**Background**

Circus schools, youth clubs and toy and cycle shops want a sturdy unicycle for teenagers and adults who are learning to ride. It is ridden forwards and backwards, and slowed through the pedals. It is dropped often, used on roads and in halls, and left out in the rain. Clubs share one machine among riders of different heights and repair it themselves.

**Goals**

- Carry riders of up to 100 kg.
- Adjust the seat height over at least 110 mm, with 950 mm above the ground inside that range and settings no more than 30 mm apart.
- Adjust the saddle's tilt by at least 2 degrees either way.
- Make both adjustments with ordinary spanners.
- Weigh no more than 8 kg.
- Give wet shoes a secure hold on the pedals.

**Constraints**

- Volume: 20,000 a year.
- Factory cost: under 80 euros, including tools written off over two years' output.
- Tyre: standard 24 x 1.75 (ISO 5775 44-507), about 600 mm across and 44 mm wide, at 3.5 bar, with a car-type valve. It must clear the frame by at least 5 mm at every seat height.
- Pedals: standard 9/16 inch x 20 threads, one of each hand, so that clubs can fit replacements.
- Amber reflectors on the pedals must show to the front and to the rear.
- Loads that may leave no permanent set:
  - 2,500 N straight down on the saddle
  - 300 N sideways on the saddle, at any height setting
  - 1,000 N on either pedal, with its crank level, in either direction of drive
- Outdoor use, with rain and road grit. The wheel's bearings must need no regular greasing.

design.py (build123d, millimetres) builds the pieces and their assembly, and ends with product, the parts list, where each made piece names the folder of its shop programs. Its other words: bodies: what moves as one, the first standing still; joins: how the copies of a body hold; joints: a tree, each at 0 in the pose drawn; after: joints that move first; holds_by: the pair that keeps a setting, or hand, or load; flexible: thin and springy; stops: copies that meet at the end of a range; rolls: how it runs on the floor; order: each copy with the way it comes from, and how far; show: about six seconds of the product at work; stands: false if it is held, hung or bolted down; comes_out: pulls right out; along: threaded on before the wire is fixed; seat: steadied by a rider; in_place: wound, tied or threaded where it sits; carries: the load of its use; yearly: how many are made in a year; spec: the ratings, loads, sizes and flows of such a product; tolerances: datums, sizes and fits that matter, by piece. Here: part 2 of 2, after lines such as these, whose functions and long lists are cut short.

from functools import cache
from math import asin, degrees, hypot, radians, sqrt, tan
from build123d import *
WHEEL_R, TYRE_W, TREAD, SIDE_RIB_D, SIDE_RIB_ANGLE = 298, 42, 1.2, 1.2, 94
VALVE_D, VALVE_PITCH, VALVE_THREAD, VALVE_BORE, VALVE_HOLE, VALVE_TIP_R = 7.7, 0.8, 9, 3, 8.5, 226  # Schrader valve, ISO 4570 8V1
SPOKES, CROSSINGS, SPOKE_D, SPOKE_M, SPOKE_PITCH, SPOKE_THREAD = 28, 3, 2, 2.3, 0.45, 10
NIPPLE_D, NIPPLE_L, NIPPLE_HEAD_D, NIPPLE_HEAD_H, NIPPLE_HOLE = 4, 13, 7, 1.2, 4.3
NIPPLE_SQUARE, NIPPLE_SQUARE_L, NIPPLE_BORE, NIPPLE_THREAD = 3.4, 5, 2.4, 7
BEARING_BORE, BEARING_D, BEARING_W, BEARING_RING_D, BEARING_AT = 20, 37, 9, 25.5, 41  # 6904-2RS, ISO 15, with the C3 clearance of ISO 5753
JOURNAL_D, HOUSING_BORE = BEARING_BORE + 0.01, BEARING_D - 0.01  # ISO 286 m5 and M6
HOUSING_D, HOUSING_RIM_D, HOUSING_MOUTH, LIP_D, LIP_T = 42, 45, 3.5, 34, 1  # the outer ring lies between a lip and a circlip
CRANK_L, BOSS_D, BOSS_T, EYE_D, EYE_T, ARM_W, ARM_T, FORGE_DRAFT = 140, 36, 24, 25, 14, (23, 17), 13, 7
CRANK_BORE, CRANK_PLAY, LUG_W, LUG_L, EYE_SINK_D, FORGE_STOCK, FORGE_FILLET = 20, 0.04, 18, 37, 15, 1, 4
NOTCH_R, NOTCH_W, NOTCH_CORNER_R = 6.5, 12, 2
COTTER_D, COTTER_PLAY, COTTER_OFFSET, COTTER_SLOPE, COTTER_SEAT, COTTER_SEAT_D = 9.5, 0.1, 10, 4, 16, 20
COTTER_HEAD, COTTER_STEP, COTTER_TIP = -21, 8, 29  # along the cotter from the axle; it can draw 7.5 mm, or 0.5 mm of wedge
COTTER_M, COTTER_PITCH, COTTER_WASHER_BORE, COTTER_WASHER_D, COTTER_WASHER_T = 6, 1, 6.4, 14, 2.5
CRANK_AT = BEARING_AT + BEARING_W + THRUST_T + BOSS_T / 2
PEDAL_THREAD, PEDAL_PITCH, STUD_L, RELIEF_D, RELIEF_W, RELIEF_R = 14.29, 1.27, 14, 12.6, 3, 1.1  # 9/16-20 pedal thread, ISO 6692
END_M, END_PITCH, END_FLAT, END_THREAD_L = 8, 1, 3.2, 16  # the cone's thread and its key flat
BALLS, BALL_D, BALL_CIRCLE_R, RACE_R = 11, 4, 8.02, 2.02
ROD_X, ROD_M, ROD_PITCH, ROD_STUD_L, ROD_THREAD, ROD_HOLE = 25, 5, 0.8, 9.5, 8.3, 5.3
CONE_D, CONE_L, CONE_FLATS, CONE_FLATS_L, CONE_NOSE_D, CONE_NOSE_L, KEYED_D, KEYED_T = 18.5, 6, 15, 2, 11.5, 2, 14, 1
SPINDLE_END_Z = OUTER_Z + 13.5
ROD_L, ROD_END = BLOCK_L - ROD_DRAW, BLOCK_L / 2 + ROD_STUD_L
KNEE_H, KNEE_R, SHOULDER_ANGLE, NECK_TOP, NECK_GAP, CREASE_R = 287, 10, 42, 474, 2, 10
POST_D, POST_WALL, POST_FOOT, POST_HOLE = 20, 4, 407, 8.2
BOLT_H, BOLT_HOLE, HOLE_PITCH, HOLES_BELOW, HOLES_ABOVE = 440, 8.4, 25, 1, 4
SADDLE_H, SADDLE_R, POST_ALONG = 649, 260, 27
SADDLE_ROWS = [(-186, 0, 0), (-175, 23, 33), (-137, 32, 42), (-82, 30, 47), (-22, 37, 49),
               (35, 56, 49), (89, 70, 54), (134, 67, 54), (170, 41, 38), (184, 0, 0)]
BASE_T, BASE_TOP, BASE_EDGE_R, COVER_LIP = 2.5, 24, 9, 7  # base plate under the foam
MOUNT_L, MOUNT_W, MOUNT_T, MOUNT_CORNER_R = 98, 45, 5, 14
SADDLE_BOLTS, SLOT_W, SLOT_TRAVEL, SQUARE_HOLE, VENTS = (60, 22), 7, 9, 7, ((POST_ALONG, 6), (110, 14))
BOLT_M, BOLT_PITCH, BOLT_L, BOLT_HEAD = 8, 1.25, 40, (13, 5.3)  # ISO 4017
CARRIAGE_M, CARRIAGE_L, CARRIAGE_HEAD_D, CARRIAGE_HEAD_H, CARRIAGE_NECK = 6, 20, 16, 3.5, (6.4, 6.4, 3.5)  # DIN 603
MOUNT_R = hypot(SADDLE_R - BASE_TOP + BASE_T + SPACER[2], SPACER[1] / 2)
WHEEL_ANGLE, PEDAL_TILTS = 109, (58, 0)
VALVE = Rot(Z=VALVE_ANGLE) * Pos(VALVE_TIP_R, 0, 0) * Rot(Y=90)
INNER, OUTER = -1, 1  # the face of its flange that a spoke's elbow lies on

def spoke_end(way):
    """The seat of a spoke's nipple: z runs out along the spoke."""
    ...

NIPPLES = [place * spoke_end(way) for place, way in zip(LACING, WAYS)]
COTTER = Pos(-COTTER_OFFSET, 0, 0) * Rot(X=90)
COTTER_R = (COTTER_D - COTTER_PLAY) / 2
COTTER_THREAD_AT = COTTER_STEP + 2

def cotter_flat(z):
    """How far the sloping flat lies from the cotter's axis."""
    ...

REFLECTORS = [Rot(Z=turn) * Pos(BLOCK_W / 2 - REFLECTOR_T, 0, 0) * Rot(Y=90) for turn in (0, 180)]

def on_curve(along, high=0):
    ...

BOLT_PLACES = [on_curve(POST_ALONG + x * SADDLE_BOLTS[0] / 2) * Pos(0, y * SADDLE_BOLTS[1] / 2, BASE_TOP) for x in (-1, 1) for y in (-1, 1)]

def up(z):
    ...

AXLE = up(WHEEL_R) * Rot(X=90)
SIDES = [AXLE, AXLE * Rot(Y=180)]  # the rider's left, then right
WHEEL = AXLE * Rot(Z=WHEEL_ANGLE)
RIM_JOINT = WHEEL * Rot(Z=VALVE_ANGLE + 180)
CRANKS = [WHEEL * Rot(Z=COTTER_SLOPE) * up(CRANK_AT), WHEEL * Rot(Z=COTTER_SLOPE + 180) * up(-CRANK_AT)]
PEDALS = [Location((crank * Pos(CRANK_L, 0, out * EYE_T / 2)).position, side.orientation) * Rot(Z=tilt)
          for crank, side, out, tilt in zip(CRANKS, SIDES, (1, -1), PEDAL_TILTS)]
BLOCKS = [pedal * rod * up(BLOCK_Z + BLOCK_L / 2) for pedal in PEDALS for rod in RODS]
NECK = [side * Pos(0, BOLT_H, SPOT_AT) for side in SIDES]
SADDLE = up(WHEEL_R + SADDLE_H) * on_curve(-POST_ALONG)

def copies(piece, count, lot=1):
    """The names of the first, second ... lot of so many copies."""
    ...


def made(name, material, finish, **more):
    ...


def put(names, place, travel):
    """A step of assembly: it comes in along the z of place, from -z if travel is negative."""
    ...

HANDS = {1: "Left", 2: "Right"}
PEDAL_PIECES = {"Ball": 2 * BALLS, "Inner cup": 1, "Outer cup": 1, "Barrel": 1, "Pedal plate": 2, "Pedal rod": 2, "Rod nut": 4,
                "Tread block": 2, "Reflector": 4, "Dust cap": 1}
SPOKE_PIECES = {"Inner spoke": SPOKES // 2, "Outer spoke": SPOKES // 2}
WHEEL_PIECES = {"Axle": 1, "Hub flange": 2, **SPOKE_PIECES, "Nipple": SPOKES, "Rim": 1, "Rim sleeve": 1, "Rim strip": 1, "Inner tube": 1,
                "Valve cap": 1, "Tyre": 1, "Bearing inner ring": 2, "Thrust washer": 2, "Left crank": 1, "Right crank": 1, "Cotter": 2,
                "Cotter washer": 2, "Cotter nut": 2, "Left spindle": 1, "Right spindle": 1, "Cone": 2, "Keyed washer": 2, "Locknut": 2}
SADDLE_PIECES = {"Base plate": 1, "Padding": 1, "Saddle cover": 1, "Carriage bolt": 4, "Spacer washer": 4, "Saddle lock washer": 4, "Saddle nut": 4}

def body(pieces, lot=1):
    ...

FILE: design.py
def pedal_steps(n):
    pedal, pair = PEDALS[n - 1], (2 * n - 1, 2 * n)
    blocks = [{"group": f"block {b}", "steps": [{"put": [f"Tread block-{b}"]}, *[
        put(name, BLOCKS[b - 1] * side, 6) for name, side in zip(copies("Reflector", 2, b), REFLECTORS)]]} for b in pair]
    cage = [{"put": [f"Pedal plate-{pair[0]}"]}, put(copies("Pedal rod", 2, n), pedal, 15), put(copies("Rod nut", 2, pair[0]), pedal, -10),
            put(f"Inner cup-{n}", pedal, 110), put(f"Barrel-{n}", pedal, 100), put(f"Outer cup-{n}", pedal, 20),
            *[put(f"@block {b}", pedal, 105) for b in pair], put(f"Pedal plate-{pair[1]}", pedal, 15), put(copies("Rod nut", 2, pair[1]), pedal, 10)]
    bearings = [{"put": [f"{HANDS[n]} spindle-1"]}, put(copies("Ball", BALLS, pair[0]), pedal, 115), put(f"@cage {n}", pedal, 115),
                put(copies("Ball", BALLS, pair[1]), pedal, 20), *[put(f"{piece}-{n}", pedal, 20) for piece in ("Cone", "Keyed washer", "Locknut", "Dust cap")]]
    return [*blocks, {"group": f"cage {n}", "steps": cage}, {"group": f"pedal {n}", "steps": bearings}]


def side_steps(n):
    side, pin = SIDES[n - 1], CRANKS[n - 1] * COTTER
    leg = [{"put": [f"Fork blade-{n}"]}, put(f"Bearing housing-{n}", side, 15),
           put([f"Bearing outer ring-{n}", f"Bearing inner ring-{n}"], side, -15), put(f"Circlip-{n}", side, -6)]
    return [{"group": f"leg {n}", "steps": leg}, put(f"@leg {n}", side, 50), put(f"Thrust washer-{n}", side, 30), put(f"{HANDS[n]} crank-1", side, 30),
            put(f"Cotter-{n}", pin, -45), put(f"Cotter washer-{n}", pin, 15), put(f"Cotter nut-{n}", pin, 15)]


UPRIGHT, NUT_OFF = Location(), 10 * 360
RIDER = 1000  # newtons
SLOT_ANGLE = round(degrees((SLOT_TRAVEL + (SLOT_W - CARRIAGE_M) / 2) / (MOUNT_R + MOUNT_T)), 2)
product = {
    "name": "24-inch unicycle",
    "yearly": 20000,
    "pieces": {
        **made("Fork blade", "structural steel S355", "chrome"),
        **made("Bearing housing", "structural steel S355", "chrome"),
        **made("Axle", "alloy steel 42CrMo4", "zinc steel"),
        **made("Hub flange", "structural steel S355", "zinc steel"),
        **made("Rim", "aluminium 6061-T6", "polished aluminium"),
        **made("Rim sleeve", "aluminium 6061-T6", "polished aluminium"),
        **made("Thrust washer", "structural steel S355", "zinc steel"),
        **{name: piece for hand in HANDS.values() for name, piece in {  # the left pedal's thread is left-handed
            **made(f"{hand} crank", "steel C45", "chrome",
                   threads=[{"male": False, "d": PEDAL_THREAD, "pitch": PEDAL_PITCH, "from": [CRANK_L, 0, -EYE_T / 2], "to": [CRANK_L, 0, EYE_T / 2]}]),
            **made(f"{hand} spindle", "case-hardening steel 16MnCr5", "zinc steel",
                   threads=[{"male": True, "d": PEDAL_THREAD, "pitch": PEDAL_PITCH, "from": [0, 0, -RELIEF_W], "to": [0, 0, -STUD_L]},
                            {"male": True, "d": END_M, "pitch": END_PITCH, "from": [0, 0, SPINDLE_END_Z - END_THREAD_L], "to": [0, 0, SPINDLE_END_Z]}])}.items()},
        **made("Cotter", "bolt steel 23MnB4", "zinc steel",
               threads=[{"male": True, "d": COTTER_M, "pitch": COTTER_PITCH, "from": [0, 0, COTTER_THREAD_AT], "to": [0, 0, COTTER_TIP]}]),
        **made("Cotter washer", "structural steel S355", "zinc steel"),
        **made("Inner cup", "case-hardening steel 16MnCr5", "zinc steel"),
        **made("Outer cup", "case-hardening steel 16MnCr5", "zinc steel"),
        **made("Cone", "case-hardening steel 16MnCr5", "blackened steel",
               threads=[{"male": False, "d": END_M, "pitch": END_PITCH, "from": [0, 0, 0], "to": [0, 0, CONE_L]}]),
        **made("Keyed washer", "steel DC01", "zinc steel"),
        **made("Dust cap", "steel DC01", "chrome"),
        **made("Barrel", "mild steel S235", "zinc steel"),
        **made("Pedal plate", "structural steel S355", "chrome"),
        **made("Pedal rod", "bolt steel 23MnB4", "zinc steel",
               threads=[{"male": True, "d": ROD_M, "pitch": ROD_PITCH, "from": [0, 0, way * (ROD_END - ROD_THREAD)], "to": [0, 0, way * ROD_END]}
                        for way in (1, -1)]),
        **made("Tread block", "rubber EPDM", "#45443a rubber"),
        **made("Reflector", "acrylic", "#d8961e plastic"),
        **made("Seat post", "structural steel S355", "black paint"),
        **made("Mounting plate", "structural steel S355", "black paint"),
        **made("Base plate", "structural steel S355", "black paint"),
        **made("Padding", "foam", "#d9c98f foam"),
        **made("Saddle cover", "TPE", "#1e1e21 plastic"),
        **{f"Bearing {part} ring": {"bought": "ball bearing 6904-2RS C3, 20 x 37 x 9", "material": "bearing steel 100Cr6", "finish": "steel", "grams": grams}
           for part, grams in (("outer", 24), ("inner", 13))},
        "Circlip": {"bought": "internal circlip DIN 472 37 x 1.5", "material": "spring steel", "finish": "zinc steel", "grams": 4, "flexible": True},
        "Ball": {"bought": "BALL 4"},
        **{name: {"bought": f"bicycle spoke 14 gauge x 245, hard-drawn, laced as an {name.lower()}", "material": "spring steel", "finish": "zinc steel",
                  "grams": 6, "flexible": True, "threads": [{"male": True, "d": SPOKE_M, "pitch": SPOKE_PITCH, "from": spoke_end(way).position,
                                                             "to": (spoke_end(way) * up(-SPOKE_THREAD)).position}]}
           for name, way in zip(SPOKE_PIECES, (INNER, OUTER))},
        "Nipple": {"bought": "spoke nipple 14 gauge, FG 2.3", "material": "brass C260", "finish": "nickel", "grams": 1,
                   "threads": [{"male": False, "d": SPOKE_M, "pitch": SPOKE_PITCH, "from": [0, 0, NIPPLE_HEAD_H], "to": [0, 0, -NIPPLE_THREAD]}]},
        "Tyre": {"bought": "wire-bead bicycle tyre 24 x 1.75, ISO 5775 44-507, 3.5 bar", "material": "rubber NR", "finish": "#55554f rubber", "grams": 595},
        "Rim strip": {"bought": "rubber rim strip 18-507", "material": "rubber", "finish": "black rubber", "grams": 30},
        "Inner tube": {"bought": "butyl inner tube 24 x 1.75 with Schrader valve, 3.5 bar", "material": "rubber", "finish": "black rubber", "grams": 170,
                       "threads": [{"male": True, "d": VALVE_D, "pitch": VALVE_PITCH, "from": VALVE.position, "to": (VALVE * up(VALVE_THREAD)).position}]},
        "Valve cap": {"bought": "Schrader valve cap 8V1", "material": "PP", "finish": "black plastic", "grams": 0.4,
                      "threads": [{"male": False, "d": VALVE_D, "pitch": VALVE_PITCH, "from": [0, 0, 0], "to": [0, 0, VALVE_THREAD]}]},
        "Cotter nut": {"bought": "ISO7040 M6", "finish": "zinc steel"},
        "Rod nut": {"bought": "ISO7040 M5", "finish": "zinc steel"},
        "Locknut": {"bought": "ISO4035 M8x1"},  # sold as ISO 8675 in this fine pitch
        "Neck bolt": {"bought": f"ISO4017 M{BOLT_M}x{BOLT_L}", "finish": "zinc steel"},
        "Neck washer": {"bought": "ISO7089 M8", "finish": "zinc steel"},
        "Neck nut": {"bought": "ISO7040 M8", "finish": "zinc steel"},
        "Carriage bolt": {"bought": f"carriage bolt DIN 603 M{CARRIAGE_M} x {CARRIAGE_L}, class 8.8", "material": "bolt steel 23MnB4",
                          "finish": "zinc steel", "grams": 8,
                          "threads": [{"male": True, "d": CARRIAGE_M, "pitch": 1, "from": [0, 0, -4], "to": [0, 0, -CARRIAGE_L]}]},
        "Spacer washer": {"bought": "ISO7089 M10"},
        "Saddle lock washer": {"bought": "spring lock washer DIN 127 B6", "material": "spring steel", "finish": "zinc steel", "grams": 0.8},
        "Saddle nut": {"bought": "ISO4032 M6", "finish": "zinc steel"},
    },

    "bodies": {
        "fork": body({"Fork blade": 2, "Bearing housing": 2, "Bearing outer ring": 2, "Circlip": 2}),
        "wheel": body(WHEEL_PIECES),
        "left pedal": body(PEDAL_PIECES, 1),  # the balls roll round more slowly than their pedal
        "right pedal": body(PEDAL_PIECES, 2),
        "neck bolt": ["Neck bolt-1"],
        "neck nut": ["Neck nut-1", "Neck washer-1"],  # the washer doesn't turn, and is slipped off after the nut
        "post": ["Seat post-1", "Mounting plate-1"],
        "saddle": body(SADDLE_PIECES),
    },
    "joins": [
        *[[f"{a}-{n}", b.format(n), how] for n in HANDS for a, b, how in (
            ("Bearing inner ring", "Axle-1", "press"), ("Bearing outer ring", "Bearing housing-{}", "press"), ("Circlip", "Bearing housing-{}", "snap"),
            ("Inner cup", "Barrel-{}", "press"), ("Outer cup", "Barrel-{}", "press"), ("Dust cap", "Outer cup-{}", "press"))],
        *[[f"{cup}-{n}", plate, "press"] for n in HANDS for cup, plate in zip(("Inner cup", "Outer cup"), copies("Pedal plate", 2, n))],
        *[[name, f"Tread block-{b}", "snap"] for b in range(1, 5) for name in copies("Reflector", 2, b)],
        # MIG fillets all round, whose beads aren't drawn
        *[[f"Hub flange-{n}", "Axle-1", "weld"] for n in HANDS],  # 2.5 mm, to the collar
        *[[f"Bearing housing-{n}", f"Fork blade-{n}", "weld"] for n in HANDS],  # 2.5 mm, on the blade's inner face
        ["Mounting plate-1", "Seat post-1", "weld"],  # 4 mm under the plate, and flush in the countersink on top
        ["Rim sleeve-1", "Rim-1", "weld"],  # through the whole butt of the hoop, and along the sleeve
    ],
    "joints": [
        {"name": "wheel", "type": "hinge", "on": "fork", "moves": "wheel", "at": AXLE.position, "axis": [0, -1, 0]},
        *[{"name": name, "type": "hinge", "on": "wheel", "moves": name, "at": pedal.position, "axis": [0, -1, 0]}
          for name, pedal in zip(("left pedal", "right pedal"), PEDALS)],
        {"name": "neck nut", "type": "screw", "on": "neck bolt", "moves": "neck nut", "at": NECK[0].position, "axis": [0, -1, 0], "pitch": BOLT_PITCH,
         "range": [0, NUT_OFF], "comes_out": True},
        {"name": "neck bolt", "type": "slide", "on": "fork", "moves": "neck bolt", "at": NECK[1].position, "axis": [0, 1, 0],
         "range": [0, BOLT_L + 5], "comes_out": True, "after": {"neck nut": NUT_OFF}},
        {"name": "height", "type": "slide", "on": "fork", "moves": "post", "at": [0, 0, WHEEL_R + BOLT_H], "axis": [0, 0, 1],
         "range": [WHEEL_R - POST_FOOT, NECK_TOP - POST_FOOT], "comes_out": True, "after": {"neck nut": NUT_OFF, "neck bolt": BOLT_L + 5},
         "holds_by": ["Neck bolt-1", "Seat post-1"]},  # it slides from the tyre to right out, but is held only at its six holes
        {"name": "tilt", "type": "hinge", "on": "post", "moves": "saddle", "at": [0, 0, WHEEL_R + SADDLE_H + SADDLE_R], "axis": [0, 1, 0],
         "range": [-SLOT_ANGLE, SLOT_ANGLE],
         "holds_by": ["Saddle lock washer-1", "Mounting plate-1"]},  # all four saddle nuts clamp it, and are slackened first
    ],
    "stops": [{"joint": "tilt", "at": end * SLOT_ANGLE, "between": ["Carriage bolt-1", "Mounting plate-1"]} for end in (-1, 1)],
    "rolls": {"along": [-1, 0, 0], "wheels": [["wheel", "Tyre-1"]], "driven_by": "wheel"},
    "stands": False,  # its rider holds it upright
    "seat": "Saddle cover-1",
    "order": [
        {"put": ["Axle-1"]},
        *[put(f"Hub flange-{n}", SIDES[n - 1], 45) for n in HANDS],
        {"put": body(SPOKE_PIECES), "in_place": "threaded"},
        {"group": "rim", "steps": [{"put": ["Rim-1"]}, put("Rim sleeve-1", RIM_JOINT * Rot(Y=90), 20)]}, put("@rim", AXLE, 100),
        *[put(name, WHEEL * place, 35) for name, place in zip(copies("Nipple", SPOKES), NIPPLES)],
        # one bead, the tube and the other bead are worked over the rim's flange in turn
        *[put(name, AXLE, 100) for name in ("Rim strip-1", "Inner tube-1", "Tyre-1")],
        put("Valve cap-1", WHEEL * VALVE, -15),
        *side_steps(1), *side_steps(2),
        {"group": "post", "steps": [{"put": ["Seat post-1"]}, put("Mounting plate-1", UPRIGHT, 15)]},
        {"group": "saddle", "steps": [
            {"put": ["Base plate-1"]},
            *[put(name, SADDLE * place, 25) for name, place in zip(copies("Carriage bolt", 4), BOLT_PLACES)],
            put("Padding-1", SADDLE, 70), put("Saddle cover-1", SADDLE, 100),  # moulded apart, not foamed inside the cover
            *[put(name, SADDLE * place, -25) for name, place in zip(copies("Spacer washer", 4), BOLT_PLACES)],
            put("@post", UPRIGHT, -30),
            *[put(name, SADDLE * place, -20) for piece in ("Saddle lock washer", "Saddle nut") for name, place in zip(copies(piece, 4), BOLT_PLACES)]]},
        put("@saddle", UPRIGHT, 80), put("Neck bolt-1", NECK[1], 45), put("Neck washer-1", NECK[0], 15), put("Neck nut-1", NECK[0], 15),
        *[step for n in HANDS for step in (*pedal_steps(n), put(f"@pedal {n}", PEDALS[n - 1], 20))],
    ],
    "show": [{"move": {"left pedal": -PEDAL_TILTS[0]}, "seconds": 0.5},
             {"move": {"wheel": 360, "left pedal": -360 - PEDAL_TILTS[0], "right pedal": -360}, "seconds": 3},
             {"move": {"wheel": 0, "left pedal": -PEDAL_TILTS[0], "right pedal": 0}, "seconds": 3}],
    "tolerances": {  # the bearing's fits, and the notch, flat and hole that set how far a cotter goes in
        "Bearing housing": {"general": "ISO 2768-mK", "datums": [[(LIP_D + HOUSING_BORE) / 4, 0, BEARING_W], [HOUSING_BORE / 2, 0, BEARING_W / 2]],
                            "features": [{"at": [HOUSING_BORE / 2, 0, BEARING_W / 2], "size": "JS6"}]},
        "Axle": {"general": "ISO 2768-mK", "datums": [[0, JOURNAL_D / 2 + 1, BEARING_AT], [0, JOURNAL_D / 2, BEARING_AT + 2]],
                 "features": [feature for way in (1, -1) for feature in ({"at": [0, JOURNAL_D / 2, way * (BEARING_AT + 2)], "size": "js5"},
                                                                         {"at": [-way * NOTCH_R, 0, way * CRANK_AT], "place": 0.05})]},
        "Cotter": {"general": "ISO 2768-mK", "datums": [[cotter_flat(0), 0, 0], [-COTTER_R, 0, 0]],
                   "features": [{"at": [-COTTER_R, 0, 0], "size": "js10", "position": 0.1}]},
        **{f"{hand} crank": {"general": "ISO 2768-mK", "datums": [[CRANK_L, EYE_SINK_D / 2 + 1, out * EYE_T / 2], [CRANK_BORE / 2, 0, 0]],
                             "features": [{"at": [-COTTER_OFFSET - COTTER_D / 2, 0, 0], "size": "H8", "position": 0.15}]}
           for hand, out in zip(HANDS.values(), (1, -1))}},
    "carries": [{"on": ["Saddle cover-1"], "newtons": RIDER}],
    "spec": {"use": "bicycle, outdoor", "size": [2 * WHEEL_R, None, None], "grams": 6000,
             "loads": [{"on": "Base plate-1", "newtons": 2.5 * RIDER, "way": [0, 0, -1], "at": [0, 0, WHEEL_R + SADDLE_H + BASE_TOP]},
                       {"on": "Base plate-1", "newtons": RIDER, "way": [0, 0, -1], "at": (SADDLE * on_curve(SADDLE_ROWS[6][0], BASE_TOP)).position},
                       *[{"on": f"Barrel-{n}", "newtons": RIDER, "way": [0, 0, -1]} for n in HANDS],
                       {"on": "Pedal rod-3", "newtons": RIDER / 2, "way": [0, 0, -1], "at": BLOCKS[2].position},
                       {"joint": "wheel", "newton_metres": RIDER * CRANK_L / 1000}]},
}
